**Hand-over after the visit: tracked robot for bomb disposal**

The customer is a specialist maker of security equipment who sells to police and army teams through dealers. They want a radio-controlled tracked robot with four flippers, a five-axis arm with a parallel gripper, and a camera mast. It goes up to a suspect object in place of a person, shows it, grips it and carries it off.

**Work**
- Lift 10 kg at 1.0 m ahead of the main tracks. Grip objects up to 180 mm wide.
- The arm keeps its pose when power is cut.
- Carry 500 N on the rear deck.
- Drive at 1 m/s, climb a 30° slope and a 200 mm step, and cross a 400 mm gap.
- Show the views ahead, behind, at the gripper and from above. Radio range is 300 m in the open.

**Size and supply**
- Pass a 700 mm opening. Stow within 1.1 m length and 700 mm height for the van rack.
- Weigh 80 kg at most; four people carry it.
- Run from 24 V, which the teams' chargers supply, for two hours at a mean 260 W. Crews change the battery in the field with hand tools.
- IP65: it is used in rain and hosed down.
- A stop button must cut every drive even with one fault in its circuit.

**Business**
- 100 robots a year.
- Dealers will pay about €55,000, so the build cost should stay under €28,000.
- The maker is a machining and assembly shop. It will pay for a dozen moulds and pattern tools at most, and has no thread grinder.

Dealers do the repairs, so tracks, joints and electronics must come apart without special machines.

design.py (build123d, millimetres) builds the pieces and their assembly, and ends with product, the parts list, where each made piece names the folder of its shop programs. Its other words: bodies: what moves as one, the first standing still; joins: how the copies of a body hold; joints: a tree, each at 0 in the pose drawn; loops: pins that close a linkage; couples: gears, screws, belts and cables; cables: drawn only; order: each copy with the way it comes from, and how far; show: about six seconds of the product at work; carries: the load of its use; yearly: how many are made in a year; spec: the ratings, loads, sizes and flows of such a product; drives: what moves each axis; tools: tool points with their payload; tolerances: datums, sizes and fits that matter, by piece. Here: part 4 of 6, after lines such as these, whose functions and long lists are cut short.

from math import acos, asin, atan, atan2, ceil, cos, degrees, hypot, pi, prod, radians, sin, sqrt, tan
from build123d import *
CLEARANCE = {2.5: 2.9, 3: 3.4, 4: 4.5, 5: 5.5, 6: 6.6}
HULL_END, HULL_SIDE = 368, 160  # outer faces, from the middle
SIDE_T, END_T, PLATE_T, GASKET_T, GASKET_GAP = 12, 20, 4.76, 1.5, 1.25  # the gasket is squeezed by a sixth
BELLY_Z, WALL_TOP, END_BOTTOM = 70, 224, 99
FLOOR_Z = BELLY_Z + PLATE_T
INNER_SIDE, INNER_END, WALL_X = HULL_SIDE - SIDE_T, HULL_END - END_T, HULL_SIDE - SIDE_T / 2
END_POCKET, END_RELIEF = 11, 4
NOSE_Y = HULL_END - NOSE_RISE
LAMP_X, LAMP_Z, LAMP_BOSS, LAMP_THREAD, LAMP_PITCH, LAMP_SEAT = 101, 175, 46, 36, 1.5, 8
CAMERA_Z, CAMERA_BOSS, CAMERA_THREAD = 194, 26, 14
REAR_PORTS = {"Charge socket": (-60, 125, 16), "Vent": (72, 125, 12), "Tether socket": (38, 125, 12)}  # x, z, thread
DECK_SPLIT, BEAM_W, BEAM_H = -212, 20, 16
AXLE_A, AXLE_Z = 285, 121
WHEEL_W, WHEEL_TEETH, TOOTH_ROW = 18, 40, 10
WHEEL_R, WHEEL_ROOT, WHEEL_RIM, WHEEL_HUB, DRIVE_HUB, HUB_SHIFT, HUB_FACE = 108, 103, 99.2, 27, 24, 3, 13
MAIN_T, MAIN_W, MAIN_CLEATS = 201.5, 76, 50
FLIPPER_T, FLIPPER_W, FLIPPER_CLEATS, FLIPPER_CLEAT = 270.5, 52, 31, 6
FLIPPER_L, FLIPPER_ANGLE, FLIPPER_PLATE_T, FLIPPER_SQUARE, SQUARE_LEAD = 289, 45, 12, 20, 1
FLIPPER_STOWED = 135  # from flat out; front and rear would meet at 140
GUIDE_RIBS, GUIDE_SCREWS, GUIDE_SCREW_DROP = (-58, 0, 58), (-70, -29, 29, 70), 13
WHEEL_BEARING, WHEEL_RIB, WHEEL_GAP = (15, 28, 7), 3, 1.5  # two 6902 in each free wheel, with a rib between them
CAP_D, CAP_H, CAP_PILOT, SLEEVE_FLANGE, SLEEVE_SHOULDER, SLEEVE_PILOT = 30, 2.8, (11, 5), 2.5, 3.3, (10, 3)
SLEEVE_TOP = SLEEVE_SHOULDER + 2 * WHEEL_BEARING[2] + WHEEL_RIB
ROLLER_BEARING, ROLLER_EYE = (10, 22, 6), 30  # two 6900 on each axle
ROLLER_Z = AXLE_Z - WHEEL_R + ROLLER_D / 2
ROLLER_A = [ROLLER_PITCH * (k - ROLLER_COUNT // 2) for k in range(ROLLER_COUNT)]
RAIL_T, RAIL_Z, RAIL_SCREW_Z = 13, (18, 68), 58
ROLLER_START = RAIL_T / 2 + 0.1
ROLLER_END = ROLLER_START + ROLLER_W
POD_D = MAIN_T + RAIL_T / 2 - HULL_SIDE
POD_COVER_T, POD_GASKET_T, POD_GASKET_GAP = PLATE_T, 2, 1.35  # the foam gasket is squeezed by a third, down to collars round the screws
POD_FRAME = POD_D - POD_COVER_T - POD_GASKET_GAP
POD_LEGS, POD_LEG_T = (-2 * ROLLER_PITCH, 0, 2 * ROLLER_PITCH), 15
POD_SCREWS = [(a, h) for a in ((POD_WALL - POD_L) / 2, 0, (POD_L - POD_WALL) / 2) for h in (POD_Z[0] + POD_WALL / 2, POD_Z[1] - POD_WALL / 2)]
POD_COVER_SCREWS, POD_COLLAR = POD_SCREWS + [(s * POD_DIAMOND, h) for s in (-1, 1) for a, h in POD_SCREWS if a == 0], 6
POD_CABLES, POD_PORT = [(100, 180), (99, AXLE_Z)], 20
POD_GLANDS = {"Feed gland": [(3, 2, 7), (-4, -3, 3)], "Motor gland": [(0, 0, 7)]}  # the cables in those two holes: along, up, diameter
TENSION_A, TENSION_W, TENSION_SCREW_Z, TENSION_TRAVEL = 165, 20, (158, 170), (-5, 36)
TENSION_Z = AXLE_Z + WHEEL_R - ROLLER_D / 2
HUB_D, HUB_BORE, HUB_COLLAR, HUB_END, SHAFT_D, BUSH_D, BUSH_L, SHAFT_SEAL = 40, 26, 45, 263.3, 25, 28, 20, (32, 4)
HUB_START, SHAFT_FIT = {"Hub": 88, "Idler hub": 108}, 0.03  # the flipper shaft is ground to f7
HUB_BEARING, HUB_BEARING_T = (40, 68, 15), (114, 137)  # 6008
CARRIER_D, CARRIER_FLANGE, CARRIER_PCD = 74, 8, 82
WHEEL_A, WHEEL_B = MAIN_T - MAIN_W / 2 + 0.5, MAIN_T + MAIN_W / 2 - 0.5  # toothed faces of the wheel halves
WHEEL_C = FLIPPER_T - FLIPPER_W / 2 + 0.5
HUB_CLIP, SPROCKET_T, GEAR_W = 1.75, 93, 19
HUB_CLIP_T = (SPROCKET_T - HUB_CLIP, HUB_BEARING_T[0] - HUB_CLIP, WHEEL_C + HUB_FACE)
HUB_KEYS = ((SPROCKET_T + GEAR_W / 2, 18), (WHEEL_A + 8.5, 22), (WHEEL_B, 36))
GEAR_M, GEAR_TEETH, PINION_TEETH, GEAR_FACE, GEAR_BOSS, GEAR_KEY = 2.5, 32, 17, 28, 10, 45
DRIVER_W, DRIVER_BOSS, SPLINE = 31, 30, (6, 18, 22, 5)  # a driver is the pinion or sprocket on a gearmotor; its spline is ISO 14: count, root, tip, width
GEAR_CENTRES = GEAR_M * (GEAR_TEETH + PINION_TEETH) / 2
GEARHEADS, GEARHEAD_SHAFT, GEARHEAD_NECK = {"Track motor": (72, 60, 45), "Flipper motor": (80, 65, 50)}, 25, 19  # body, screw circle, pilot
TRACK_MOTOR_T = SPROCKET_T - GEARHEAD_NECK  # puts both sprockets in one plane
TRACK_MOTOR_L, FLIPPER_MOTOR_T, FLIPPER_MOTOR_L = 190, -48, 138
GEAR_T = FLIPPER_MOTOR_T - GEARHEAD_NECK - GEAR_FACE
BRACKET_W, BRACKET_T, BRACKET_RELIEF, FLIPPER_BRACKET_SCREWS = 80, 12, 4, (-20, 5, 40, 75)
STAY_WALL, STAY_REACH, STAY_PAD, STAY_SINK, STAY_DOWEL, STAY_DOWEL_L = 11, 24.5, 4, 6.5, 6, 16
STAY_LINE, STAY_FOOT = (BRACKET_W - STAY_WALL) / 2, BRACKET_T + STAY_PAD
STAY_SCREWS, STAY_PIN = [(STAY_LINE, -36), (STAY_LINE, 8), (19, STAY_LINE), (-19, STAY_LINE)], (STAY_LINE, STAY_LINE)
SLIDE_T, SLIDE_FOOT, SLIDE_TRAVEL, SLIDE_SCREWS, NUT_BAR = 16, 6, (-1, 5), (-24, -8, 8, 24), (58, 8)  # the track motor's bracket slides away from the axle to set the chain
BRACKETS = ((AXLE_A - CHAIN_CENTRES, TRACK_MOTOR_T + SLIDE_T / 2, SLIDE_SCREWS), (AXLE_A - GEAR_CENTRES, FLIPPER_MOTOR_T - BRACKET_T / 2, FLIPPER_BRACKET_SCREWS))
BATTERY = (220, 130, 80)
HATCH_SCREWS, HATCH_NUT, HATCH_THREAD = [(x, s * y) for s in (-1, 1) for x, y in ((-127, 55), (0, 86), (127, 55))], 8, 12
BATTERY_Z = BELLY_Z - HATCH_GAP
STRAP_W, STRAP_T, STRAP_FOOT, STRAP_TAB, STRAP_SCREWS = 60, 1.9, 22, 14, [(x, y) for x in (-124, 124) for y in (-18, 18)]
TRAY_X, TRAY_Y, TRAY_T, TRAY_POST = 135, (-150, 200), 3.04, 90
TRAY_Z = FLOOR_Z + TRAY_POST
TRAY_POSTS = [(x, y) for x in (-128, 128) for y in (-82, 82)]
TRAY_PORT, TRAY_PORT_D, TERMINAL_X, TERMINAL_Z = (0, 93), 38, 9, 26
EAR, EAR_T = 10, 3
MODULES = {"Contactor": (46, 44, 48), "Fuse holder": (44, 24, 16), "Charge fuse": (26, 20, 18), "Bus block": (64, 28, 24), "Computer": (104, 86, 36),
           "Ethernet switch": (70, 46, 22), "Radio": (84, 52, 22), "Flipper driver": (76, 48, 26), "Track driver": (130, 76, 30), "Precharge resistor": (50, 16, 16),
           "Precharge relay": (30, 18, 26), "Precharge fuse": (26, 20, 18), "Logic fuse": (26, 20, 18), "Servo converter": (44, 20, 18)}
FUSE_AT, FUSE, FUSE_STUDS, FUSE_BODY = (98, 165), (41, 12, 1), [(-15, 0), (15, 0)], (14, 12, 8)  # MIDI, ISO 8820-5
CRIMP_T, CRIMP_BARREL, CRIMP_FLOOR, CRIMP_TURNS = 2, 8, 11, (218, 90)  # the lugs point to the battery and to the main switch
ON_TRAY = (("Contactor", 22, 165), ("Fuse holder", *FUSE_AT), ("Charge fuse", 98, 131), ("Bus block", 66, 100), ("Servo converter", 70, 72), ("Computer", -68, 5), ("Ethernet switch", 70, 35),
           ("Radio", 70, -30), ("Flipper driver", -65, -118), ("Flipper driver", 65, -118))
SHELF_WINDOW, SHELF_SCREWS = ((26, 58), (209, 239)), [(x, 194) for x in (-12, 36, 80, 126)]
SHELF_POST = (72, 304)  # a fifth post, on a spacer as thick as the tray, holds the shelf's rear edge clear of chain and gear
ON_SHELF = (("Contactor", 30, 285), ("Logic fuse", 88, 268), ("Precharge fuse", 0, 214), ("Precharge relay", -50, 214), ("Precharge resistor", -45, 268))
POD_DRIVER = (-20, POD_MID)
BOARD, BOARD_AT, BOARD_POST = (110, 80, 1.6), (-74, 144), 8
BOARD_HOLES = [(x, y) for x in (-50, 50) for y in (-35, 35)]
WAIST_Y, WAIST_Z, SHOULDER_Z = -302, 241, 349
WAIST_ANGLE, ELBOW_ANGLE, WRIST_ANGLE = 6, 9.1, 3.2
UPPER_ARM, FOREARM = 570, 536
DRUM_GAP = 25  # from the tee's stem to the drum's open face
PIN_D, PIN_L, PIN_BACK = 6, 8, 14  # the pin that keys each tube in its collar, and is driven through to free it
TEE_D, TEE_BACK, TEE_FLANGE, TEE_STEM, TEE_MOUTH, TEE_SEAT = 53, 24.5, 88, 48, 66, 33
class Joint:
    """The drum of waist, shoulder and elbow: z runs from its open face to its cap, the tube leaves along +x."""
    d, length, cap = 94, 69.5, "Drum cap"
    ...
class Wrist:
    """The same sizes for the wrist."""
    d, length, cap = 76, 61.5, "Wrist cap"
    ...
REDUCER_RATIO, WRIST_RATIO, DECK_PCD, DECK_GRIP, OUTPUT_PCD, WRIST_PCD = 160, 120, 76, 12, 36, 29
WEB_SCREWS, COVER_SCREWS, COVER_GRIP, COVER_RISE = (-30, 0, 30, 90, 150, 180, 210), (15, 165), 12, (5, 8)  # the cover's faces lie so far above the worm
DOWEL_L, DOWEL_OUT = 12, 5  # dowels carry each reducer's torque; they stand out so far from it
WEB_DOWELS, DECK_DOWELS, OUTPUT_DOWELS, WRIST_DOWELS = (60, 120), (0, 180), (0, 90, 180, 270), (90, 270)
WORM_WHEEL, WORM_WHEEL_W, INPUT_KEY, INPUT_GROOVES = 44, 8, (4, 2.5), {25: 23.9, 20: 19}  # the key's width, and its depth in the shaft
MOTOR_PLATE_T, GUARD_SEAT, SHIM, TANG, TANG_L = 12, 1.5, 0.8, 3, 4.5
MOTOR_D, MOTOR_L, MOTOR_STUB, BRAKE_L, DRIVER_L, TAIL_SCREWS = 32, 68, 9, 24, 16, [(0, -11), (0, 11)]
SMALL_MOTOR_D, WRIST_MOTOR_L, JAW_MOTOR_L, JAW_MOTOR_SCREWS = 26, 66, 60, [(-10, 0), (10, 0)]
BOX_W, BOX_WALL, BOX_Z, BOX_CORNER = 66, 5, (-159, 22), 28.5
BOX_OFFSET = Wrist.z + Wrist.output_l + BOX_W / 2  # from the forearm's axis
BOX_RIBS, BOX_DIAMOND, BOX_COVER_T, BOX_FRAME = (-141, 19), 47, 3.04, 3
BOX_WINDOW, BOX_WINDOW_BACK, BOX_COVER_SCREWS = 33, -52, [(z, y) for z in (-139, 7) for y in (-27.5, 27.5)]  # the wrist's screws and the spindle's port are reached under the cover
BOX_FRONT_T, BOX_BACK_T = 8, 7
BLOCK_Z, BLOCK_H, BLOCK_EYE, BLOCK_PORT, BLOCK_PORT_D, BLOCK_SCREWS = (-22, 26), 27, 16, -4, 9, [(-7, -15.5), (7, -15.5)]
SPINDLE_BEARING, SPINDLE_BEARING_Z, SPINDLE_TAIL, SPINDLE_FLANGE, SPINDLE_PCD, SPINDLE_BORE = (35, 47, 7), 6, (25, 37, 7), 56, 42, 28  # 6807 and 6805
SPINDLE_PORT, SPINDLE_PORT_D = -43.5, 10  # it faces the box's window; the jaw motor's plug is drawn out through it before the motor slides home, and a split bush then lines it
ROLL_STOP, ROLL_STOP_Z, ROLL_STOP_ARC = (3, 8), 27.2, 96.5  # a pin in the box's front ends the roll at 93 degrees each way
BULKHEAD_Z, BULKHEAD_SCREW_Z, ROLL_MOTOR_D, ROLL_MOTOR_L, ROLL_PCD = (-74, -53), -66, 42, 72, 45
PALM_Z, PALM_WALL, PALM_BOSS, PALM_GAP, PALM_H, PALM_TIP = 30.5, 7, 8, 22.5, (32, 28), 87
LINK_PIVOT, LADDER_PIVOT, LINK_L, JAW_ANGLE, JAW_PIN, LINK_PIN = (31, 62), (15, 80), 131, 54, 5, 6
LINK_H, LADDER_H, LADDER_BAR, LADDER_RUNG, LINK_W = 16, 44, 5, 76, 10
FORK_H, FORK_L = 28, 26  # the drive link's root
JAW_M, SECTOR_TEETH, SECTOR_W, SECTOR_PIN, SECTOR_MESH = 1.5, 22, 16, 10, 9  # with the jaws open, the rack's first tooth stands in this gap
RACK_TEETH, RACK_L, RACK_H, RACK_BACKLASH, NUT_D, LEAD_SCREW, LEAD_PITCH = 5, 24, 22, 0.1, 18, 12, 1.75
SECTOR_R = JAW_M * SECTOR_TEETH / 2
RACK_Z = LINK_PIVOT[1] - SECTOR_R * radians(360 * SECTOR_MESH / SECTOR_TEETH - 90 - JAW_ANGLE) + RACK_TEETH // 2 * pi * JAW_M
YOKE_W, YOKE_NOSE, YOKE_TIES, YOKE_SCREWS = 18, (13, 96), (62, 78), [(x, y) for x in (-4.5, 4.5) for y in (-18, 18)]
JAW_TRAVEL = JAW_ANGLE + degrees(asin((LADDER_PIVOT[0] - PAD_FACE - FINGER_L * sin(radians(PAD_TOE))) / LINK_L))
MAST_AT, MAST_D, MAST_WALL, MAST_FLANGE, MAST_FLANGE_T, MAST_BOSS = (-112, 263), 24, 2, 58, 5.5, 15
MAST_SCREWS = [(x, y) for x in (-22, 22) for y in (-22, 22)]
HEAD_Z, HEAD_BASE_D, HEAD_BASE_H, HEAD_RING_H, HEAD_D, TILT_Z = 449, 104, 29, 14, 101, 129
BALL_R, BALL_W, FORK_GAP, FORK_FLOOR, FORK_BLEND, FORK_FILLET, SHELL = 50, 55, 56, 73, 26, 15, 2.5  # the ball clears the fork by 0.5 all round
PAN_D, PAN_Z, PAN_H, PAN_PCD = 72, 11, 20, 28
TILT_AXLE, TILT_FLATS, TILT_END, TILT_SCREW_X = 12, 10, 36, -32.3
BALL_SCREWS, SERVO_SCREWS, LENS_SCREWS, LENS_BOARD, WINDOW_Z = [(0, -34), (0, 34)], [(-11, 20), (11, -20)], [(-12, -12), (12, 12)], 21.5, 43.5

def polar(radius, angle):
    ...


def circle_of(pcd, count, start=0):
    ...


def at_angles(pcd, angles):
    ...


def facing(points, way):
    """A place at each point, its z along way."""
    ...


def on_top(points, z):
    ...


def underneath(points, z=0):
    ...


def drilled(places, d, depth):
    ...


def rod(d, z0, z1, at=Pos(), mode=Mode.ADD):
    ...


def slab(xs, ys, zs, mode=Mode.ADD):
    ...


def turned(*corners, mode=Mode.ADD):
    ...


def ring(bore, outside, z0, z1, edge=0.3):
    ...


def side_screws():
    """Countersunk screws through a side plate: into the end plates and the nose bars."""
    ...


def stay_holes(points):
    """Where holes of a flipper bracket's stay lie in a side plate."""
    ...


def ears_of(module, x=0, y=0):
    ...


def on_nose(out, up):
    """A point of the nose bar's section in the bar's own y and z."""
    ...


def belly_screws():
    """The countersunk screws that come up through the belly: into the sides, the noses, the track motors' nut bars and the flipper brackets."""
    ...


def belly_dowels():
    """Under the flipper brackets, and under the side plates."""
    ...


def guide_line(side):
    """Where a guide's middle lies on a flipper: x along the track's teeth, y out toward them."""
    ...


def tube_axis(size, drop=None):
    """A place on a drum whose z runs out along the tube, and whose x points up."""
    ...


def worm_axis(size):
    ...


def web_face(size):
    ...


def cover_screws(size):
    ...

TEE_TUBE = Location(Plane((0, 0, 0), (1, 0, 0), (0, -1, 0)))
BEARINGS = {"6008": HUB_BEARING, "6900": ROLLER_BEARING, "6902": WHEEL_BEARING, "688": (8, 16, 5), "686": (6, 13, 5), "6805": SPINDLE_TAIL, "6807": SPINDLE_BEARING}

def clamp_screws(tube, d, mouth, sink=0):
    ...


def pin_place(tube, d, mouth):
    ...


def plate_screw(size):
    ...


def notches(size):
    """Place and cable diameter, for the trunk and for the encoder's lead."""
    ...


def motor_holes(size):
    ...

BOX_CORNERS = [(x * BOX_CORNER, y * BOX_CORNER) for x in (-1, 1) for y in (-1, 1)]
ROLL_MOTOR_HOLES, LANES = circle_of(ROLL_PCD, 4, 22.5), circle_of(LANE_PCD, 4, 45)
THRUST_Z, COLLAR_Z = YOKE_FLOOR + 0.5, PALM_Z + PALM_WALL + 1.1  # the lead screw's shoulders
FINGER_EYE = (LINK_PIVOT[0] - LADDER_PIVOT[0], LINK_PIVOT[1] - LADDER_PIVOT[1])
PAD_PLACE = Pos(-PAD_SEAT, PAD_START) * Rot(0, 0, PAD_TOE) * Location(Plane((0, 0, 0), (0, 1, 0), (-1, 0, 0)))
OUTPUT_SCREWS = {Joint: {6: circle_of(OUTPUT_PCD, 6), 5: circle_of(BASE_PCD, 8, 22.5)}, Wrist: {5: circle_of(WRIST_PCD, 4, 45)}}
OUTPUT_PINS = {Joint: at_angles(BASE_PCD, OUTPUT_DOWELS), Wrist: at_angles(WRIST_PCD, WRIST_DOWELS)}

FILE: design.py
def pod_gland(name):
    """A slit rubber plug that seals a pod's hole round its cables; it is squeezed by 1.6 in diameter, and its collar lies above z = 0."""
    d = POD_PORT + 1.6
    with BuildPart() as gland:
        turned((0, -5), (d, -5, 1.2), (d, 0), (d + 3, 0), (d + 3, 1.5, 0.3), (0, 1.5))
        for x, y, cable_d in POD_GLANDS[name]:
            drilled(on_top([(x, y)], 1.5), cable_d, 6.5)
    return gland.part


def make_pan_servo():
    with BuildPart() as case:
        turned((12, 6), (38, 6), (38, 0), (PAN_D, 0, 1), (PAN_D, PAN_H, 1), (36.1, PAN_H), (36.1, PAN_H - 6), (12, PAN_H - 6))
        drilled(underneath(MAST_SCREWS), 4, 12)
    return case.part


def make_pan_output():
    with BuildPart() as output:
        ring(12, 36, PAN_H - 5.9, PAN_H + 4)
        drilled(on_top(circle_of(PAN_PCD, 4, 45), PAN_H + 4), 3, 7)
    return output.part


def make_tilt_servo():
    """In the ball's frame."""
    with BuildPart() as case:
        slab((-18, 18), (-14, 14), (-14, 14))
        slab((-18, 18), (-25, 25), (11.5, 14))
        rod(TILT_AXLE + 0.1, -20, 20, Rot(0, 90, 0), Mode.SUBTRACT)
        drilled(on_top(SERVO_SCREWS, 14), CLEARANCE[3], 3)
    return case.part


def make_tilt_axle():
    """In the head's frame, about the tilt axis; it is hollow toward +x, for the cable."""
    with BuildPart() as axle:
        rod(TILT_AXLE, -TILT_END, TILT_END - 3, Rot(0, 90, 0))
        for s in (-1, 1):
            for x in (-1, 1):
                slab((x * (BALL_W / 2 + 0.2), x * 40), (-7, 7), (s * TILT_FLATS / 2, s * 7), Mode.SUBTRACT)
        rod(6, 0, TILT_END, Rot(0, 90, 0), Mode.SUBTRACT)
        drilled(on_top([(TILT_SCREW_X, 0)], 6), 3, 12)
    return axle.part


def make_mast_camera():
    with BuildPart() as camera:
        slab((-16, 16), (-16, 16), (0, 1.6))
        turned((0, 1.6), (15, 1.6), (15, 12), (20, 12), (20, 21, 0.5), (16, 21), (12, 20), (0, 20.5))
        drilled(underneath(LENS_SCREWS), CLEARANCE[3], 1.6)
    return camera.part


def make_camera_window():
    with BuildPart() as glass:
        turned((0, 0), (36.8, 0, 0.2), (36.8, 1.5, 0.2), (0, 1.5))
    return glass.part


# ---------------------------------------------------------------- where everything goes, and in which order
PLACES, BODIES, JOINS, JOINTS, COUPLES, LOOPS, ORDER = {}, {"hull": []}, [], [], [], [], []
HUBS = {}  # the hub of each turning body
UP, BELOW = (0, 0, 1), (0, 0, -1)
FLIP = Rot(180, 0, 0)
SIDE = Location(Plane((0, 0, 0), (0, 1, 0), (1, 0, 0)))  # x to the rear, y up, z to the left
SIDES = {"left": SIDE, "right": Rot(0, 0, 180) * SIDE}
ENDS = {"rear": Location(Plane((0, INNER_END, 0), (-1, 0, 0), (0, 1, 0))), "front": Location(Plane((0, -INNER_END, 0), (1, 0, 0), (0, -1, 0)))}
ARM = Pos(0, WAIST_Y, SHOULDER_Z) * Rot(0, 0, WAIST_ANGLE) * SIDE
WAIST_DRUM = Pos(0, WAIST_Y, WAIST_Z) * FLIP
SHOULDER_DRUM = ARM * Pos(0, 0, DRUM_GAP)
ELBOW_DRUM = ARM * Pos(UPPER_ARM, 0, DRUM_GAP + 2 * Joint.z) * Rot(0, 180, 0)
FORE = ARM * Pos(UPPER_ARM, 0, 2 * (DRUM_GAP + Joint.z)) * Rot(0, 0, -ELBOW_ANGLE)
ELBOW_TEE = FORE * Location(Plane((0, 0, 0), (0, 1, 0), (0, 0, -1)))
WRIST_DRUM = FORE * Pos(-FOREARM, Wrist.drop, -Wrist.z)
WRIST = WRIST_DRUM * Rot(0, 0, WRIST_ANGLE)
GRIPPER = WRIST * Pos(0, 0, Wrist.z - BOX_OFFSET) * Location(Plane((0, 0, 0), (0, 0, 1), (-1, 0, 0)))
HEAD = Pos(*MAST_AT, HEAD_Z)
BALL = HEAD * Pos(0, 0, TILT_Z) * Rot(90, 0, 0)
FUSE_SEAT = Pos(*FUSE_AT, TRAY_Z + TRAY_T + MODULES["Fuse holder"][2])
CRIMPS = [FUSE_SEAT * Pos(*stud, FUSE[2]) * Rot(0, 0, turn) for stud, turn in zip(FUSE_STUDS, CRIMP_TURNS)]


def point(place, x=0, y=0, z=0):
    return [round(v, 3) for v in (place * Pos(x, y, z)).position]


def heading(place, way=UP):
    return [round(v, 6) + 0 for v in (place * Pos(*way)).position - place.position]


def copy_of(piece, body, place):
    PLACES.setdefault(piece, []).append(place)
    name = f"{piece}-{len(PLACES[piece])}"
    BODIES.setdefault(body, []).append(name)
    return name


def step(order, names, way, travel):
    order.append({"put": names, "from": way, "travel": travel} if order else {"put": names})


def mount(order, piece, body, place, way=UP, travel=60, **joins):
    """Puts one copy, which comes in from way in its own frame; a join is given as press=other."""
    name = copy_of(piece, body, place)
    step(order, [name], heading(place, way), travel)
    JOINS.extend([name, other, kind] for kind, other in joins.items())
    return name


def mount_all(order, piece, body, places, way=UP, travel=60, **joins):
    """Puts several copies that come in side by side."""
    names = [copy_of(piece, body, place) for place in places]
    step(order, names, heading(places[0], way), travel)
    JOINS.extend([name, other, kind] for name in names for kind, other in joins.items())
    return names


def screws(order, piece, body, frame, places, travel=None):
    return mount_all(order, piece, body, [frame * p for p in places], UP, travel or float(piece.rsplit("x", 1)[1]) + 6)


def sealed(names, wall):
    """Screws that pierce the hull are set in thread sealant."""
    JOINS.extend([name, wall, "glue"] for name in names)  # it stays soft, and the screws can be undone


def unit(order, parts, place, way=UP, travel=60):
    """Puts a bought unit: (piece, body) or (piece, body, turn) for each of its parts."""
    names = [copy_of(piece, body, place * Rot(0, 0, sum(turn))) for piece, body, *turn in parts]
    step(order, names, heading(place, way), travel)
    return names


def bearing(order, number, outer_body, inner_body, place, way, housing, travel=40):
    """Outer rings are pressed in; the worms' small ones slide in, and are bonded with retaining compound."""
    outer, inner = unit(order, [(f"Bearing {number} outer", outer_body), (f"Bearing {number} inner", inner_body)], place, way, travel)
    JOINS.append([outer, housing, "glue" if number in (Joint.bearing, Wrist.bearing) else "press"])
    return inner


def aside(order, name, steps, frame, way=UP, travel=100):
    """Puts what the steps have built aside."""
    order.append({"group": name, "steps": steps})
    order.append({"put": ["@" + name], "from": heading(frame, way), "travel": travel})


def wind_on(order, piece, body, place):
    name = copy_of(piece, body, place)
    order.append({"put": [name], "in_place": "wound"})
    return name


def hinge(name, on, moves, place, travel=None, **more):
    JOINTS.append({"name": name, "type": "hinge", "on": on, "moves": moves, "at": point(place), "axis": heading(place), **({"range": travel} if travel else {}), **more})


def spins(body, on, place):
    hinge(body, on, body, place)


def key_in(order, piece, body, frame, d, depth, z, **joins):
    return mount(order, piece, body, frame * Location(Plane((d / 2 - depth, 0, z), (0, 0, 1), (1, 0, 0))), UP, 6, **joins)


def axle_name(side, end):
    return "rear" if (side == "left") == (end > 0) else "front"


def hub_name(side, end):
    """Each track is driven at the end that lies on its side's +a: the left at the rear, the right at the front."""
    return f"{side} track" if end > 0 else f"{side} idler hub"


def axle_frame(side, end):
    return SIDES[side] * Pos(end * AXLE_A, AXLE_Z)


def flipper_frame(side, end):
    return axle_frame(side, end) * Rot(0, 0, 90 - end * (90 - FLIPPER_ANGLE))


def chassis_drive(steps, piece, body, frame, driver, turn, screw, screw_z):
    """A gearmotor on the bracket that the steps hold, with the sprocket or pinion on its shaft."""
    case, shaft = unit(steps, [(piece, "hull"), (piece + " shaft", body, turn)], frame, BELOW, 60)
    screws(steps, screw, "hull", frame, on_top(circle_of(GEARHEADS[piece][1], 4, 45), screw_z))
    turning = frame * Rot(0, 0, turn)
    wheel = mount(steps, driver, body, turning * Pos(0, 0, GEARHEAD_NECK))
    mount(steps, "End washer", body, turning * Pos(0, 0, GEARHEAD_NECK + DRIVER_W))
    screws(steps, "Button screw M5x12", body, turning, [Pos(0, 0, GEARHEAD_NECK + DRIVER_W + 1.5)])
    spins(body, "hull", frame)
    return case, shaft, wheel


def track_drive(side):
    steps, frame = [], SIDES[side] * Pos(BRACKETS[0][0], AXLE_Z, TRACK_MOTOR_T)
    mount(steps, "Motor bracket", "hull", frame)
    floor = FLOOR_Z - AXLE_Z + SLIDE_FOOT
    mount(steps, "Nut bar", "hull", frame * Pos(0, floor, SLIDE_T / 2) * Rot(-90, 0, 0), (0, 1, 0), 25)
    screws(steps, "Set screw M5x12", "hull", frame, facing([(-NUT_BAR[0] / 2 - 12, floor + NUT_BAR[1] / 2, SLIDE_T / 2)], (-1, 0, 0)))
    motor = chassis_drive(steps, "Track motor", f"{side} motor", frame, "Motor sprocket", 180, "Cap screw M6x20", SLIDE_T - 6)
    aside(ORDER, f"{side} track drive", steps, Pos(), UP, 120)
    return motor


def flipper_drive(side):
    """Gearmotor, spur pair and cross shaft of one pair of flippers, all on one bracket."""
    steps, end, axle = [], axle_name(side, 1), flipper_frame(side, 1)
    frame = SIDES[side] * Pos(BRACKETS[1][0], AXLE_Z, FLIPPER_MOTOR_T) * Rot(0, 180, 0)
    body = f"{end} flippers"
    bracket = mount(steps, "Flipper bracket", "hull", frame)
    mount(steps, "Bracket bush", "hull", frame * Pos(-GEAR_CENTRES, 0, BRACKET_T - BRACKET_RELIEF - 10), BELOW, 20, press=bracket)
    motor = chassis_drive(steps, "Flipper motor", f"{end} pinion", frame, "Flipper pinion", 180 + 180 / PINION_TEETH, "Cap screw M6x16", BRACKET_T - 6)
    mount(steps, "Flipper shaft", body, axle, UP, 380)
    for turn in (0, 180):
        key_in(steps, f"Key 8x7x{GEAR_KEY}", body, axle * Rot(0, 0, turn), SHAFT_D, 4, GEAR_T + GEAR_FACE / 2)
    gear = mount(steps, "Flipper gear", body, axle * Pos(0, 0, GEAR_T), BELOW, 240)
    screws(steps, "Set screw M5x6", body, axle, facing([(0, (SHAFT_D - SHAFT_FIT) / 2 + 6, GEAR_T + GEAR_FACE + 4)], (0, 1, 0)))
    mount(steps, f"Dowel {STAY_DOWEL}x{STAY_DOWEL_L}", "hull", frame * Pos(*STAY_PIN, STAY_FOOT - STAY_DOWEL_L / 2), UP, 260, press=bracket)
    mount(steps, "Flipper stay", "hull", frame * Pos(0, 0, STAY_FOOT), UP, 260)
    aside(ORDER, f"{end} flipper drive", steps, Pos(), UP, 120)
    hinge(body, "hull", body, axle_frame(side, 1), [-90 - FLIPPER_ANGLE, FLIPPER_STOWED - FLIPPER_ANGLE])
    COUPLES.append({"follows": f"{end} pinion", "drive": body, "ratio": GEAR_TEETH / PINION_TEETH, "between": [motor[2], gear]})
    return motor


def pin_to_belly(points):
    mount_all(ORDER, "Dowel 4x12", "hull", on_top(points, BELLY_Z), BELOW, 20, press="Belly-1")


def build_floor():
    """The belly with its noses and the four chassis drives."""
    belly, (_, noses, slides, brackets), motors = Pos(0, 0, BELLY_Z), belly_screws(), {}
    mount(ORDER, "Belly", "hull", belly)
    mount_all(ORDER, "Hatch nut", "hull", on_top(HATCH_SCREWS, BATTERY_Z), UP, 20, press="Belly-1")
    mount_all(ORDER, "Nose bar", "hull", [Rot(0, 0, a) * Pos(0, -NOSE_Y, FLOOR_Z) * Rot(135, 0, 0) for a in (0, 180)], (0, *on_nose(0, 1)))
    screws(ORDER, "Countersunk screw M4x12", "hull", belly, underneath(noses))
    for side in SIDES:
        motors[side] = track_drive(side)
        motors[axle_name(side, 1)] = flipper_drive(side)
    pin_to_belly(belly_dowels()[0])
    sealed(screws(ORDER, "Countersunk screw M5x16", "hull", belly, underneath(brackets)), "Belly-1")
    sealed(screws(ORDER, "Countersunk screw M6x20", "hull", belly, underneath(slides)), "Belly-1")
    return motors


def roller_set(order, carrier, frame):
    """Two rollers pressed on an axle that runs in two sealed ball bearings; the frame lies in the carrier's middle.
    The anvil backs the outboard bearing through the empty inboard seat; the inboard bearing follows the axle, pressed by both rings at once."""
    body, steps = f"roller {len(PLACES.get('Roller axle', [])) + 1}", []
    outboard, inboard = (frame * turn * Pos(0, 0, RAIL_T / 2 - ROLLER_BEARING[2]) for turn in (Pos(), FLIP))
    rings = [bearing(order, "6900", "hull", body, outboard, UP, carrier, 15)]
    axle = mount(steps, "Roller axle", body, frame)
    mount(steps, "Roller", body, frame * Pos(0, 0, ROLLER_START), BELOW, 60, press=axle)
    aside(order, body, steps, frame, UP, 50)
    rings.append(bearing(order, "6900", "hull", body, inboard, UP, carrier, 35))
    JOINS.extend([inner, axle, "press"] for inner in rings)
    mount(order, "Roller", body, frame * FLIP * Pos(0, 0, ROLLER_START), UP, 30, press=axle)
    mount(order, "Circlip 10", body, frame * FLIP * Pos(0, 0, ROLLER_END + 0.05), UP, 10)
    spins(body, "hull", frame)


def hub_keys(order, piece, body, frame, which, **joins):
    for turn in (0, 180):
        key_in(order, piece, body, frame * Rot(0, 0, turn), HUB_D, 4, HUB_KEYS[which][0], **joins)


def hub_unit(order, side, end):
    """No press loads the balls. The outboard bearing goes onto the hub by its inner ring, and with it into the carrier by its outer ring; the inboard one is pressed
    by both rings at once, with hub and carrier on a stepped anvil. The seal comes last, greased, over a fitting cone."""
    frame, body, steps, inside = axle_frame(side, end), hub_name(side, end), [], []
    carrier = mount(steps, "Bearing carrier", "hull", frame)
    inboard, outboard = (frame * Pos(0, 0, t) for t in HUB_BEARING_T)
    hub = HUBS[body] = mount(inside, "Hub" if end > 0 else "Idler hub", body, frame)
    mount(inside, "Shaft bush", body, frame * Pos(0, 0, HUB_END - SHAFT_SEAL[1] - BUSH_L), UP, 30, press=hub)
    rings = [bearing(inside, "6008", "hull", body, outboard, BELOW, carrier, 70)]
    aside(steps, body + " tube", inside, frame, UP, 100)
    rings.append(bearing(steps, "6008", "hull", body, inboard, BELOW, carrier, 50))
    JOINS.extend([inner, hub, "press"] for inner in rings)
    mount(steps, "Circlip 40", body, frame * Pos(0, 0, HUB_CLIP_T[1]), BELOW, 30)
    mount(steps, "Hub seal", "hull", frame * Pos(0, 0, HULL_SIDE) * FLIP, BELOW, 120, press=carrier)
    aside(order, body + " unit", steps, frame, BELOW, 130)
    sealed(screws(order, "Cap screw M4x20", "hull", frame, underneath(circle_of(CARRIER_PCD, 6), INNER_SIDE - CARRIER_FLANGE)), f"{side.capitalize()} side plate-1")
    spins(body, "hull", frame)
    if end > 0:
        hub_keys(order, "Sprocket key", body, frame, 0)
        wheel = mount(order, "Hub sprocket", body, frame * Pos(0, 0, SPROCKET_T + GEAR_W) * FLIP)
        mount(order, "Circlip 40", body, frame * Pos(0, 0, HUB_CLIP_T[0]), BELOW, 20)
        return wheel


def build_side(side, motor_sprocket):
    frame, steps, rail_steps = SIDES[side], [], []
    outer = frame * Pos(0, 0, HULL_SIDE)
    wall = mount(steps, f"{side.capitalize()} side plate", "hull", frame * Pos(0, 0, INNER_SIDE))
    hub_sprocket = hub_unit(steps, side, 1)
    hub_unit(steps, side, -1)
    for gland, port in zip(POD_GLANDS, POD_CABLES):
        mount(steps, gland, "hull", outer * Pos(*port), UP, 15, press=wall)
    mount(steps, "Track driver", "hull", outer * Pos(*POD_DRIVER))
    screws(steps, "Cap screw M3x10", "hull", outer, on_top(ears_of("Track driver", *POD_DRIVER), EAR_T), 40)
    mount(rail_steps, "Side pod", "hull", outer)
    rollers = []
    rail = mount(rollers, "Roller rail", "hull", frame * Pos(0, 0, MAIN_T - RAIL_T / 2))
    for a in ROLLER_A:
        roller_set(rollers, rail, frame * Pos(a, ROLLER_Z, MAIN_T))
    aside(rail_steps, f"{side} rail", rollers, frame, (0, -1, 0))
    screws(rail_steps, "Cap screw M5x25", "hull", frame, underneath([(a, RAIL_SCREW_Z) for a in POD_LEGS], MAIN_T - RAIL_T / 2 - POD_LEG_T))
    aside(steps, f"{side} pod", rail_steps, frame)
    screws(steps, "Cap screw M4x20", "hull", frame, underneath(POD_SCREWS, INNER_SIDE))
    mount(steps, "Pod gasket", "hull", outer * Pos(0, 0, POD_FRAME), UP, 20)
    mount(steps, "Pod cover", "hull", outer * Pos(0, 0, POD_D - POD_COVER_T), UP, 20)
    screws(steps, "Countersunk screw M3x12", "hull", outer, on_top(POD_COVER_SCREWS, POD_D))
    for s in (-1, 1):
        block_steps = []
        block = mount(block_steps, "Tension block", "hull", outer * Pos(s * TENSION_A, 0))
        roller_set(block_steps, block, frame * Pos(s * TENSION_A, TENSION_Z, MAIN_T))
        aside(steps, f"{side} tensioner {s + 1}", block_steps, frame)
    sealed(screws(steps, "Cap screw M6x25", "hull", outer, on_top([(s * TENSION_A, h) for s in (-1, 1) for h in TENSION_SCREW_Z], 14), 65), wall)
    aside(ORDER, f"{side} side", steps, frame, UP, 220)
    chain = wind_on(ORDER, "Drive chain", "hull", axle_frame(side, 1) * Pos(0, 0, SPROCKET_T + GEAR_W / 2) * Rot(0, 0, 180))
    COUPLES.append({"follows": f"{side} motor", "drive": f"{side} track", "between": [motor_sprocket, hub_sprocket], "belt": chain})


def build_ends():
    for end, frame in ENDS.items():
        steps, face = [], frame * Pos(0, 0, END_T)
        mount(steps, f"{end.capitalize()} plate", "hull", frame)
        mount(steps, "Drive camera", "hull", face * Pos(0, CAMERA_Z), UP, 20)
        if end == "front":
            for piece, z in (("Headlamp", 0), ("Lamp glass", 2), ("Lamp bezel", 5)):
                mount_all(steps, piece, "hull", [frame * Pos(x, LAMP_Z, LAMP_SEAT + z) for x in (-LAMP_X, LAMP_X)], UP, 40)
        else:
            for piece, x in (("Stop button", LAMP_X), ("Main switch", -LAMP_X)):
                mount(steps, piece, "hull", face * Pos(x, LAMP_Z))
            for piece, (x, z, _) in REAR_PORTS.items():
                mount(steps, piece, "hull", face * Pos(x, z, -END_POCKET), UP, 40)
        aside(ORDER, f"{end} end", steps, frame, UP, 60)
    pin_to_belly(belly_dowels()[1])
    mount(ORDER, "Deck beam", "hull", Pos(0, DECK_SPLIT, WALL_TOP))
    for (side, frame), hand in zip(SIDES.items(), (1, -1)):
        screws(ORDER, "Countersunk screw M4x20", "hull", frame, on_top([*side_screws(), (hand * DECK_SPLIT, WALL_TOP - BEAM_H / 2)], HULL_SIDE))
        wall = f"{side.capitalize()} side plate-1"
        mount(ORDER, f"Dowel {STAY_DOWEL}x{STAY_DOWEL_L}", "hull", frame * Pos(*stay_holes([STAY_PIN])[0], INNER_SIDE - STAY_DOWEL_L / 2), UP, 30, press=wall)
        sealed(screws(ORDER, "Cap screw M6x100", "hull", frame, on_top(stay_holes(STAY_SCREWS), HULL_SIDE - STAY_SINK), 115), wall)
    screws(ORDER, "Countersunk screw M4x12", "hull", Pos(0, 0, BELLY_Z), underneath(belly_screws()[0]))


def build_battery():
    """The pack on its hatch is plugged in under the belly, and raised into the finished robot."""
    steps, floor = [], Pos(0, 0, BATTERY_Z)
    hatch = mount(steps, "Battery hatch", "hull", floor * Pos(0, 0, -PLATE_T))
    mount(steps, "Hatch gasket", "hull", floor, UP, 20, glue=hatch)
    battery = mount(steps, "Battery", "hull", floor, UP, 20)
    mount(steps, "Battery pad", "hull", floor * Pos(0, 0, BATTERY[2]), UP, 20, glue=battery)
    mount(steps, "Battery strap", "hull", floor, UP, 100)
    sealed(screws(steps, "Button screw M4x6", "hull", floor, on_top(STRAP_SCREWS, STRAP_T)), hatch)
    mount(steps, "Battery plug", "hull", floor * Pos(0, BATTERY[1] / 2, TERMINAL_Z) * Rot(-90, 0, 0), UP, 14, press=battery)
    aside(ORDER, "battery", steps, floor, BELOW, 160)
    screws(ORDER, "Countersunk screw M5x16", "hull", floor, underneath(HATCH_SCREWS, -PLATE_T))


def build_electrics():
    floor, tray, steps = Pos(0, 0, FLOOR_Z), Pos(0, 0, TRAY_Z + TRAY_T), []
    mount_all(ORDER, "Tray post", "hull", [floor * p for p in on_top(TRAY_POSTS, 0)], UP, 160)
    sealed(screws(ORDER, "Countersunk screw M4x12", "hull", Pos(0, 0, BELLY_Z), underneath(TRAY_POSTS)), "Belly-1")
    mount(ORDER, "Post spacer", "hull", floor * Pos(*SHELF_POST), UP, 160)
    mount(ORDER, "Tray post", "hull", floor * Pos(*SHELF_POST, TRAY_T), UP, 160)
    sealed(screws(ORDER, "Countersunk screw M4x16", "hull", Pos(0, 0, BELLY_Z), underneath([SHELF_POST])), "Belly-1")
    mount(steps, "Tray", "hull", Pos(0, 0, TRAY_Z))
    for piece, x, y in ON_TRAY:
        mount(steps, piece, "hull", tray * Pos(x, y))
    screws(steps, "Cap screw M3x6", "hull", tray, on_top([p for module_ in ON_TRAY for p in ears_of(*module_)], EAR_T))
    shelf, shelf_steps = tray * Pos(0, 0, TRAY_T), []
    mount(shelf_steps, "Shelf", "hull", tray)
    for piece, x, y in ON_SHELF:
        mount(shelf_steps, piece, "hull", shelf * Pos(x, y))
    screws(shelf_steps, "Cap screw M3x6", "hull", shelf, on_top([p for module_ in ON_SHELF for p in ears_of(*module_)], EAR_T))
    aside(steps, "shelf", shelf_steps, tray, UP, 60)
    screws(steps, "Cap screw M3x6", "hull", shelf, on_top(SHELF_SCREWS, 0))
    mount(steps, "Main fuse", "hull", FUSE_SEAT, UP, 20)
    mount_all(steps, "Cable lug", "hull", CRIMPS, UP, 20)
    screws(steps, "Button screw M5x12", "hull", FUSE_SEAT, on_top(FUSE_STUDS, FUSE[2] + CRIMP_T))
    board = tray * Pos(*BOARD_AT)
    mount_all(steps, "Board post", "hull", [board * p for p in on_top(BOARD_HOLES, 0)], UP, 12)
    mount(steps, "Power board", "hull", board * Pos(0, 0, BOARD_POST))
    screws(steps, "Cap screw M3x6", "hull", board, on_top(BOARD_HOLES, BOARD_POST + BOARD[2]))
    aside(ORDER, "electronics", steps, tray)
    screws(ORDER, "Button screw M4x10", "hull", tray, on_top(TRAY_POSTS, 0) + on_top([SHELF_POST], TRAY_T))


def free_wheel(order, piece, body, carrier, face):
    """A sleeve on the flipper plate, and on it a wheel with two bearings; the frame lies on the plate, z away from it."""
    steps, width = [], WHEEL_BEARING[2]
    mount(order, "Tip sleeve" if piece == "Tip wheel" else "Axle sleeve", carrier, face, UP, 30)
    wheel = mount(steps, piece, body, face * Pos(0, 0, WHEEL_W + WHEEL_GAP) * FLIP)
    bearing(steps, "6902", body, carrier, face * Pos(0, 0, SLEEVE_SHOULDER), BELOW, wheel)
    mount(steps, "Bearing spacer", carrier, face * Pos(0, 0, SLEEVE_SHOULDER + width), UP, 20)
    bearing(steps, "6902", body, carrier, face * Pos(0, 0, SLEEVE_TOP - width), UP, wheel)
    aside(order, body, steps, face, UP, 40)
    return wheel

def build_running_gear(side):
    """The four wheel halves are stood in the main track on the bench, drawn apart, and slid onto both hubs with it: no tooth has to climb a wheel."""
    frame, first, track_steps = SIDES[side], {}, []
    for end in (1, -1):
        axle, body, steps = axle_frame(side, end), hub_name(side, end), []
        mount(ORDER, "Shaft seal", body, axle * Pos(0, 0, HUB_END) * FLIP, BELOW, 25, press=HUBS[body])  # over a mounting sleeve, which spares its lip
        for which in (1, 2):
            hub_keys(ORDER, f"Key 8x7x{HUB_KEYS[which][1]}", body, axle, which, press=HUBS[body])
        first[end] = mount(steps, "Drive wheel", body, axle * Pos(0, 0, WHEEL_A))
        mount(steps, "Wheel spacer", body, axle * Pos(0, 0, WHEEL_A + HUB_FACE), UP, 20)
        mount(steps, "Drive wheel", body, axle * Pos(0, 0, WHEEL_B) * FLIP, BELOW, 20)
        aside(track_steps, f"{body} wheel", steps, frame, (end, 0, 0), 50)
    main_track = wind_on(track_steps, "Main track", "hull", frame * Pos(-AXLE_A, AXLE_Z, MAIN_T))
    aside(ORDER, f"{side} main track", track_steps, frame, UP, 130)
    COUPLES.append({"follows": hub_name(side, -1), "drive": hub_name(side, 1), "between": [first[-1], first[1]], "belt": main_track})
    for end in (1, -1):
        axle, hub, name = axle_frame(side, end), hub_name(side, end), f"{axle_name(side, end)} {side}"
        carrier, flipper, steps = f"{axle_name(side, end)} flippers", flipper_frame(side, end) * Pos(0, 0, FLIPPER_T), []
        driver = mount(ORDER, "Drive wheel", hub, axle * Pos(0, 0, WHEEL_C), UP, 50)
        mount(ORDER, "Circlip 40", hub, axle * Pos(0, 0, HUB_CLIP_T[2]), UP, 25)
        mount(ORDER, "Thrust washer", hub, axle * Pos(0, 0, HUB_END), UP, 20)
        mount(steps, "Flipper plate", carrier, flipper)
        faces, tips = [flipper * turn * Pos(0, 0, FLIPPER_PLATE_T / 2) for turn in (Pos(), FLIP)], {}
        for face, where in zip(faces, ("outer", "inner")):
            lines = [face * guide_line(s) for s in (-1, 1)]
            mount_all(steps, "Track guide", carrier, lines, UP, 25)
            screws(steps, "Button screw M3x8", carrier, Pos(), [line * Pos(x, -GUIDE_SCREW_DROP, 3) for line in lines for x in GUIDE_SCREWS], 25)
            tips[f"{name} {where} tip"] = free_wheel(steps, "Tip wheel", f"{name} {where} tip", carrier, face * Pos(FLIPPER_L, 0))
        outer, inner = (face * Pos(FLIPPER_L, 0, SLEEVE_TOP) for face in faces)
        mount(steps, "Hub cap", carrier, outer, UP, 15)
        screws(steps, "Countersunk screw M6x65", carrier, outer, [Pos(0, 0, CAP_H)])
        mount(steps, "Washer M6", carrier, inner, UP, 15)
        mount(steps, "Nut M6", carrier, inner * Pos(0, 0, 1.6), UP, 15)
        aside(ORDER, f"{name} flipper", steps, flipper, UP, 70)
        idler = free_wheel(ORDER, "Idler wheel", f"{name} idler", carrier, faces[0])
        mount(ORDER, "Hub cap", carrier, faces[0] * Pos(0, 0, SLEEVE_TOP), UP, 15)
        screws(ORDER, "Countersunk screw M6x40", carrier, faces[0], [Pos(0, 0, SLEEVE_TOP + CAP_H)])
        belt = wind_on(ORDER, "Flipper track", carrier, flipper)
        for body, wheel in tips.items():
            spins(body, carrier, flipper * Pos(FLIPPER_L, 0))
            COUPLES.append({"follows": body, "drive": hub, "between": [wheel, driver], "belt": belt})  # the flipper's own swing adds to this
        spins(f"{name} idler", carrier, flipper)
        COUPLES.append({"follows": f"{name} idler", "drive": f"{name} outer tip", "between": [idler, tips[f"{name} outer tip"]], "belt": belt})


def close_with(order, piece, body, face):
    """Screws in a cap with its O-ring."""
    steps = []
    mount(steps, piece, body, face)
    mount(steps, piece + " O-ring", body, face * Pos(0, 0, -1.1), BELOW, 10)
    aside(order, f"{piece.lower()} {len(PLACES[piece])}", steps, face, UP, 20)


def clamp_on(order, body, frame, tube, d, mouth, housing, pipe):
    """Pins a tube in its collar and draws the collar shut."""
    mount(order, "Tube pin", body, frame * pin_place(tube, d, mouth) * Pos(0, 0, -PIN_L), UP, 14, press=housing)
    screws(order, "Cap screw M4x16", body, frame, clamp_screws(tube, d, mouth, 4.2))
    JOINS.append([housing, pipe, "clamp"])


def screw_in(order, piece, body, place, module_, travel):
    name = copy_of(piece, body, place)
    order.append({"put": [name], "from": heading(place), "travel": travel, "lead": pi * module_, "at": point(place)})
    return name


def named(size, piece):
    return piece if size is Joint else "Wrist " + piece.removeprefix("Joint ").lower()


def geared_drum(size, joint, body, other, frame, output_turn, ratio, brake=False):
    """A drum with its reducer, worm pair, encoder and motor; gives its steps, the drum and the motor's two parts."""
    steps, reducer_steps, cover_steps, motor_steps = [], [], [], []
    fast, fastest, axis, tube, flange = f"{joint} input", f"{joint} worm", frame * worm_axis(size), frame * tube_axis(size), frame * Rot(0, 0, output_turn)
    web, top, far_end, pin = web_face(size), size.z + COVER_RISE[1], size.worm_tip - BEARINGS[size.bearing][2], f"Dowel {size.dowel}x{DOWEL_L}"
    housing = mount(steps, named(size, "Joint drum"), body, frame)
    mount(steps, named(size, "Worm shim"), body, axis * Pos(0, 0, far_end - SHIM), UP, 125)
    far = bearing(steps, size.bearing, body, fastest, axis * Pos(0, 0, far_end), UP, housing, 125)
    # The press's fixture holds the reducer by the tapped holes of its output flange, which takes the cable tube and the dowels
    output, case, generator = unit(reducer_steps, [(named(size, "Reducer output"), other, output_turn), (named(size, "Reducer"), body), (named(size, "Wave generator"), fast)], frame)
    key_in(reducer_steps, "Square key", fast, frame, size.input_d, INPUT_KEY[1], size.z)
    liner = mount(reducer_steps, named(size, "Cable tube"), other, flange, BELOW, 70, press=output)
    mount(reducer_steps, named(size, "Encoder magnet"), other, flange * Pos(0, 0, top - 0.5), UP, 10, glue=liner)
    mount_all(reducer_steps, pin, other, [flange * p for p in on_top(OUTPUT_PINS[size], -size.output_l - DOWEL_OUT)], BELOW, 15, press=output)
    mount_all(reducer_steps, pin, body, [frame * p for p in underneath(at_angles(size.web_pcd, WEB_DOWELS), size.unit_l + DOWEL_OUT)], BELOW, 35, press=case)
    if joint == "waist":
        mount_all(reducer_steps, pin, body, [frame * p for p in on_top(at_angles(DECK_PCD, DECK_DOWELS), -DOWEL_OUT)], BELOW, 25, press=case)
    aside(steps, f"{joint} reducer", reducer_steps, frame, BELOW, 65)
    screws(steps, f"Countersunk screw M{size.web_screw}x{4 * size.web_screw}", body, frame, on_top(at_angles(size.web_pcd, WEB_SCREWS), web), 55)
    wheel = mount(steps, named(size, "Joint wheel"), fast, frame * Pos(0, 0, size.z), UP, 40)
    mount(steps, f"Circlip {size.input_d}", fast, frame * Pos(0, 0, size.z + WORM_WHEEL_W / 2), UP, 30)
    worm_ = screw_in(steps, named(size, "Joint worm"), fastest, axis, size.module, 125)
    cover = mount(cover_steps, named(size, "Gear cover"), body, frame)
    mount(cover_steps, named(size, "Encoder board"), body, frame * Pos(0, 0, top), UP, 20, glue=cover)
    aside(steps, f"{joint} cover", cover_steps, frame, UP, 40)
    screws(steps, "Cap screw M2.5x16", body, frame, on_top(cover_screws(size), web + COVER_GRIP), 40)
    plate = mount(motor_steps, named(size, "Motor plate"), body, tube * Pos(0, 0, size.plate_x))
    for piece, ((x, y), _) in zip((named(size, "Cable sleeve"), "Lead sleeve"), notches(size)):
        mount(motor_steps, piece, body, tube * Pos(x, y, size.plate_x) * Rot(0, 0, degrees(atan2(y, x))), (1, 0, 0), 15, glue=plate)
    near = bearing(motor_steps, size.bearing, body, fastest, axis * Pos(0, 0, size.plate_x + GUARD_SEAT), BELOW, plate, 15)
    JOINS.extend([inner, worm_, "glue"] for inner in (far, near))  # retaining compound; the shoulders take the thrust
    face = axis * Pos(0, 0, size.plate_x + MOTOR_PLATE_T)
    motor = unit(motor_steps, [(named(size, "Joint motor"), body), (named(size, "Joint motor shaft"), fastest)], face, UP, 20)
    screws(motor_steps, f"Cap screw M{size.motor_screw}x12", body, axis, underneath(motor_holes(size), size.plate_x + size.motor_screw + 3))
    mount(motor_steps, named(size, "Worm guard"), body, axis, BELOW, 10, glue=plate)
    if brake:
        unit(motor_steps, [("Brake", body), ("Brake hub", fastest)], face * Pos(0, 0, MOTOR_L), UP, 20)
    if size is Joint:
        tail = MOTOR_L + brake * BRAKE_L
        mount(motor_steps, "Joint driver", body, face * Pos(0, 0, tail), UP, 20)
        screws(motor_steps, "Cap screw M2.5x45" if brake else "Cap screw M2.5x20", body, face, on_top(TAIL_SCREWS, tail + DRIVER_L))
    aside(steps, f"{joint} motor", motor_steps, axis, UP, 75)
    screws(steps, f"Set screw M{size.motor_screw}x{2 * size.motor_screw:g}", body, frame, [plate_screw(size)])
    close_with(steps, size.cap, body, frame * Pos(0, 0, size.length))
    spins(fast, body, frame)
    spins(fastest, body, axis)
    COUPLES.append({"follows": fast, "drive": joint, "ratio": ratio, "between": [generator, case if joint == "shoulder" else output], "unit": True})
    COUPLES.append({"follows": fastest, "drive": fast, "ratio": -WORM_WHEEL, "between": [worm_, wheel]})
    return steps, housing, motor


def add_tee(body, frame, way, travel):
    """Puts a tee with the trunk's socket in its stem, where a finger reaches it through the cap's opening."""
    steps = []
    tee = mount(steps, "Joint tee", body, frame)
    mount(steps, "Trunk socket", body, frame * TEE_TUBE, UP, 50)
    aside(ORDER, f"{body} tee", steps, frame, way, travel)
    return tee


def bolt_tee(body, frame):
    """Screws a tee to a reducer's output through its open back, and closes it."""
    screws(ORDER, "Cap screw M6x16", body, frame, underneath(circle_of(OUTPUT_PCD, 6), DRUM_GAP - Joint.output_l - 8), 60)
    close_with(ORDER, "Tee cap", body, frame * Pos(0, 0, -TEE_BACK) * FLIP)


def build_palm():
    """The palm with the jaw motor, lead screw, rack and yoke; gives the steps, the palm, the rack and the motor."""
    steps, rack_steps, yoke_steps, wall = [], [], [], PALM_Z + PALM_WALL
    palm = mount(steps, "Palm", "palm", GRIPPER)
    motor = unit(steps, [("Jaw motor", "palm"), ("Jaw motor shaft", "jaw screw")], GRIPPER * Pos(0, 0, PALM_Z - PALM_BOSS) * FLIP, UP, 20)
    screws(steps, "Cap screw M2.5x20", "palm", GRIPPER, on_top(JAW_MOTOR_SCREWS, wall), 70)
    mount(steps, "Screw bush", "palm", GRIPPER * Pos(0, 0, wall), UP, 60, press=palm)
    rack = mount(rack_steps, "Rack", "rack", GRIPPER * Pos(0, 0, RACK_Z))
    nut = mount(rack_steps, "Lead nut", "rack", GRIPPER * Pos(0, 0, RACK_Z) * Rot(90, 0, 0), UP, 25)
    screw = mount(rack_steps, "Lead screw", "jaw screw", GRIPPER, BELOW, 45)
    aside(steps, "rack", rack_steps, GRIPPER, UP, 70)
    yoke = mount(yoke_steps, "Yoke", "palm", GRIPPER)
    mount(yoke_steps, "Screw bush", "palm", GRIPPER * Pos(0, 0, YOKE_NOSE[1]), UP, 15, press=yoke)
    _, washer = unit(yoke_steps, [("Thrust bearing shaft washer", "jaw screw"), ("Thrust bearing", "palm")], GRIPPER * Pos(0, 0, THRUST_Z), BELOW, 60)
    JOINS.append([washer, yoke, "glue"])
    aside(steps, "yoke", yoke_steps, GRIPPER, UP, 65)
    screws(steps, "Countersunk screw M3x16", "palm", GRIPPER, underneath(YOKE_SCREWS, PALM_Z), 90)
    for s in (-1, 1):
        screws(steps, "Cap screw M3x10", "palm", GRIPPER, facing([(0, s * (PALM_GAP + 3), z) for z in YOKE_TIES], (0, s, 0)))
    spins("jaw screw", "palm", GRIPPER)
    JOINTS.append({"name": "rack", "type": "slide", "on": "palm", "moves": "rack", "at": point(GRIPPER, 0, 0, RACK_Z), "axis": heading(GRIPPER)})
    COUPLES.append({"follows": "jaw screw", "drive": "rack", "ratio": -360 / LEAD_PITCH, "between": [screw, nut]})
    return steps, palm, rack, motor


def build_jaws(order, palm, rack):
    """Links and fingers on the palm; the right jaw is the left one turned half round."""
    sectors = {}
    for side, turn in (("left", 0), ("right", 180)):
        plan, steps = GRIPPER * Rot(0, 0, turn) * Rot(90, 0, 0), []
        link, ladder = (plan * Pos(*pivot) * Rot(0, 0, 90 - JAW_ANGLE) for pivot in (LINK_PIVOT, LADDER_PIVOT))
        finger = ladder * Pos(LINK_L, 0) * Rot(0, 0, JAW_ANGLE - 90)
        jaw, rungs, tip = f"{side} jaw", f"{side} ladder", f"{side} finger"
        mount(order, "Ladder link", rungs, ladder, (1, 0, 0), 40)
        for face in (Pos(), FLIP):
            mount(order, "Hard pin 5x10", "palm", ladder * face * Pos(0, 0, LADDER_H / 2 - LADDER_BAR + 0.3), UP, 20, press=palm)
        arm = mount(steps, "Drive link", jaw, link)
        sectors[side] = mount(steps, "Sector", jaw, link, (-1, 0, 0), 50)
        mount(steps, f"Hard pin {JAW_PIN}x{FORK_H}", jaw, link * Pos(SECTOR_PIN, 0, -FORK_H / 2), UP, 40, press=arm, glue=sectors[side])  # retaining compound takes up its play in the hardened sector
        aside(order, jaw, steps, plan, (1, 0, 0), 50)
        mount(order, "Hard pin 6x60", "palm", link * Pos(0, 0, -30), UP, 65, press=palm)
        blade = mount(order, "Finger", tip, finger, (*polar(1, 90 - JAW_ANGLE), 0), 50)
        mount_all(order, f"Hard pin {JAW_PIN}x{LADDER_H}", tip, [finger * Pos(*eye, -LADDER_H / 2) for eye in ((0, 0), FINGER_EYE)], UP, 50, press=blade)
        mount(order, "Finger pad", tip, finger * PAD_PLACE, UP, 20, glue=blade)
        hinge("jaws" if side == "left" else jaw, "palm", jaw, link, [0, round(JAW_TRAVEL - 0.05, 2)] if side == "left" else None)
        hinge(rungs, "palm", rungs, ladder)
        hinge(tip, jaw, tip, link * Pos(LINK_L, 0))
        LOOPS.append({"between": [tip, rungs], "at": point(finger), "axis": heading(finger)})
    COUPLES.append({"follows": "rack", "drive": "jaws", "ratio": -radians(SECTOR_R), "between": [rack, sectors["left"]]})
    COUPLES.append({"follows": "right jaw", "drive": "rack", "ratio": -1 / radians(SECTOR_R), "between": [sectors["right"], rack]})


def build_gripper(steps):
    """The box on the wrist's output, the roll drive in it, and the palm on its spindle; gives both motors."""
    tail, nose, side = [], [], GRIPPER * Location(Plane((-BOX_W / 2, 0, 0), (0, 0, 1), (-1, 0, 0)))
    box = mount(steps, "Gripper box", "gripper", GRIPPER, (-1, 0, 0), 30)
    screws(steps, "Countersunk screw M5x12", "gripper", WRIST, underneath(OUTPUT_SCREWS[Wrist][5], -Wrist.output_l - BOX_WALL), 80)
    for s, piece in ((1, "Gripper camera"), (-1, "Gripper lamp")):  # their leads and the trunk are laid down the box's corners, and out of its open back
        frame = GRIPPER * Rot(0, 0, 90 - 90 * s) * Pos(0, BOX_W / 2, 0)
        mount(steps, "Port sleeve", "gripper", frame * facing([(0, -BOX_WALL, BLOCK_PORT)], (0, 1, 0))[0], UP, 10, press=box)
        block = mount(steps, "Camera block", "gripper", frame, (0, 1, 0), 20)
        screws(steps, "Cap screw M3x16", "gripper", frame, facing([(x, 11, z) for x, z in BLOCK_SCREWS], (0, 1, 0)), 40)
        mount(steps, piece, "gripper", frame * Pos(0, BLOCK_EYE, BLOCK_Z[1] - 1), UP, 30, glue=block)
    bulkhead = mount(tail, "Bulkhead", "gripper", GRIPPER)
    rear = bearing(tail, "6805", "gripper", "palm", GRIPPER * Pos(0, 0, BULKHEAD_Z[1] - SPINDLE_TAIL[2]), UP, bulkhead, 15)
    roll_motor = unit(tail, [("Roll motor", "gripper"), ("Roll motor shaft", "palm")], GRIPPER * Pos(0, 0, BULKHEAD_Z[0]), BELOW, 20)
    screws(tail, "Cap screw M3x20", "gripper", GRIPPER, on_top(ROLL_MOTOR_HOLES, BULKHEAD_Z[1] - 9), 35)
    aside(steps, "roll drive", tail, GRIPPER, BELOW, 120)
    for s in (-1, 1):
        screws(steps, "Countersunk screw M4x12", "gripper", GRIPPER, facing([(0, s * BOX_W / 2, BULKHEAD_SCREW_Z)], (0, s, 0)))
    front = mount(nose, "Box front", "gripper", GRIPPER)
    mount(nose, "Hard pin {}x{}".format(*ROLL_STOP), "gripper", GRIPPER * facing([(BOX_W / 2, 0, ROLL_STOP_Z)], (-1, 0, 0))[0], BELOW, 12, press=front)
    inner = bearing(nose, "6807", "gripper", "palm", GRIPPER * Pos(0, 0, SPINDLE_BEARING_Z), BELOW, front, 15)
    mount(nose, "Spindle seal", "gripper", GRIPPER * Pos(0, 0, BOX_Z[1] + BOX_FRONT_T - 6) * FLIP, BELOW, 20, press=front)
    spindle = mount(nose, "Roll spindle", "palm", GRIPPER, UP, 110)
    mount(nose, "Circlip 35", "palm", GRIPPER * Pos(0, 0, SPINDLE_BEARING_Z - 1.5), BELOW, 90)
    JOINS.extend([[inner, spindle, "press"], [rear, spindle, "glue"]])  # retaining compound on the tail
    aside(steps, "box front", nose, GRIPPER, UP, 110)
    screws(steps, "Cap screw M3x10", "gripper", GRIPPER, on_top(BOX_CORNERS, BOX_Z[1] + 3))
    hand, palm, rack, jaw_motor = build_palm()
    aside(steps, "palm", hand, GRIPPER, UP, 85)
    screws(steps, "Countersunk screw M3x12", "palm", GRIPPER, on_top(circle_of(SPINDLE_PCD, 4, 45), PALM_Z + PALM_WALL), 70)
    mount(steps, "Spindle sleeve", "palm", GRIPPER * facing([((1 - SPINDLE_BORE) / 2, 0, SPINDLE_PORT)], (-1, 0, 0))[0], UP, 25, glue=spindle)
    build_jaws(steps, palm, rack)
    mount(steps, "Box cover", "gripper", side, UP, 20)  # the cover and the back go on last, when the leads are plugged in
    screws(steps, "Countersunk screw M3x8", "gripper", side, on_top(BOX_COVER_SCREWS, BOX_COVER_T))
    mount(steps, "Box back", "gripper", GRIPPER, BELOW, 20)
    screws(steps, "Cap screw M3x8", "gripper", GRIPPER, underneath(BOX_CORNERS, BOX_Z[0] - 2))
    return {"wrist roll": roll_motor, "jaws": jaw_motor}


def clamp_drum(order, size, body, frame, housing, pipe):
    clamp_on(order, body, frame, tube_axis(size), size.collar, size.collar_x[1], housing, pipe)
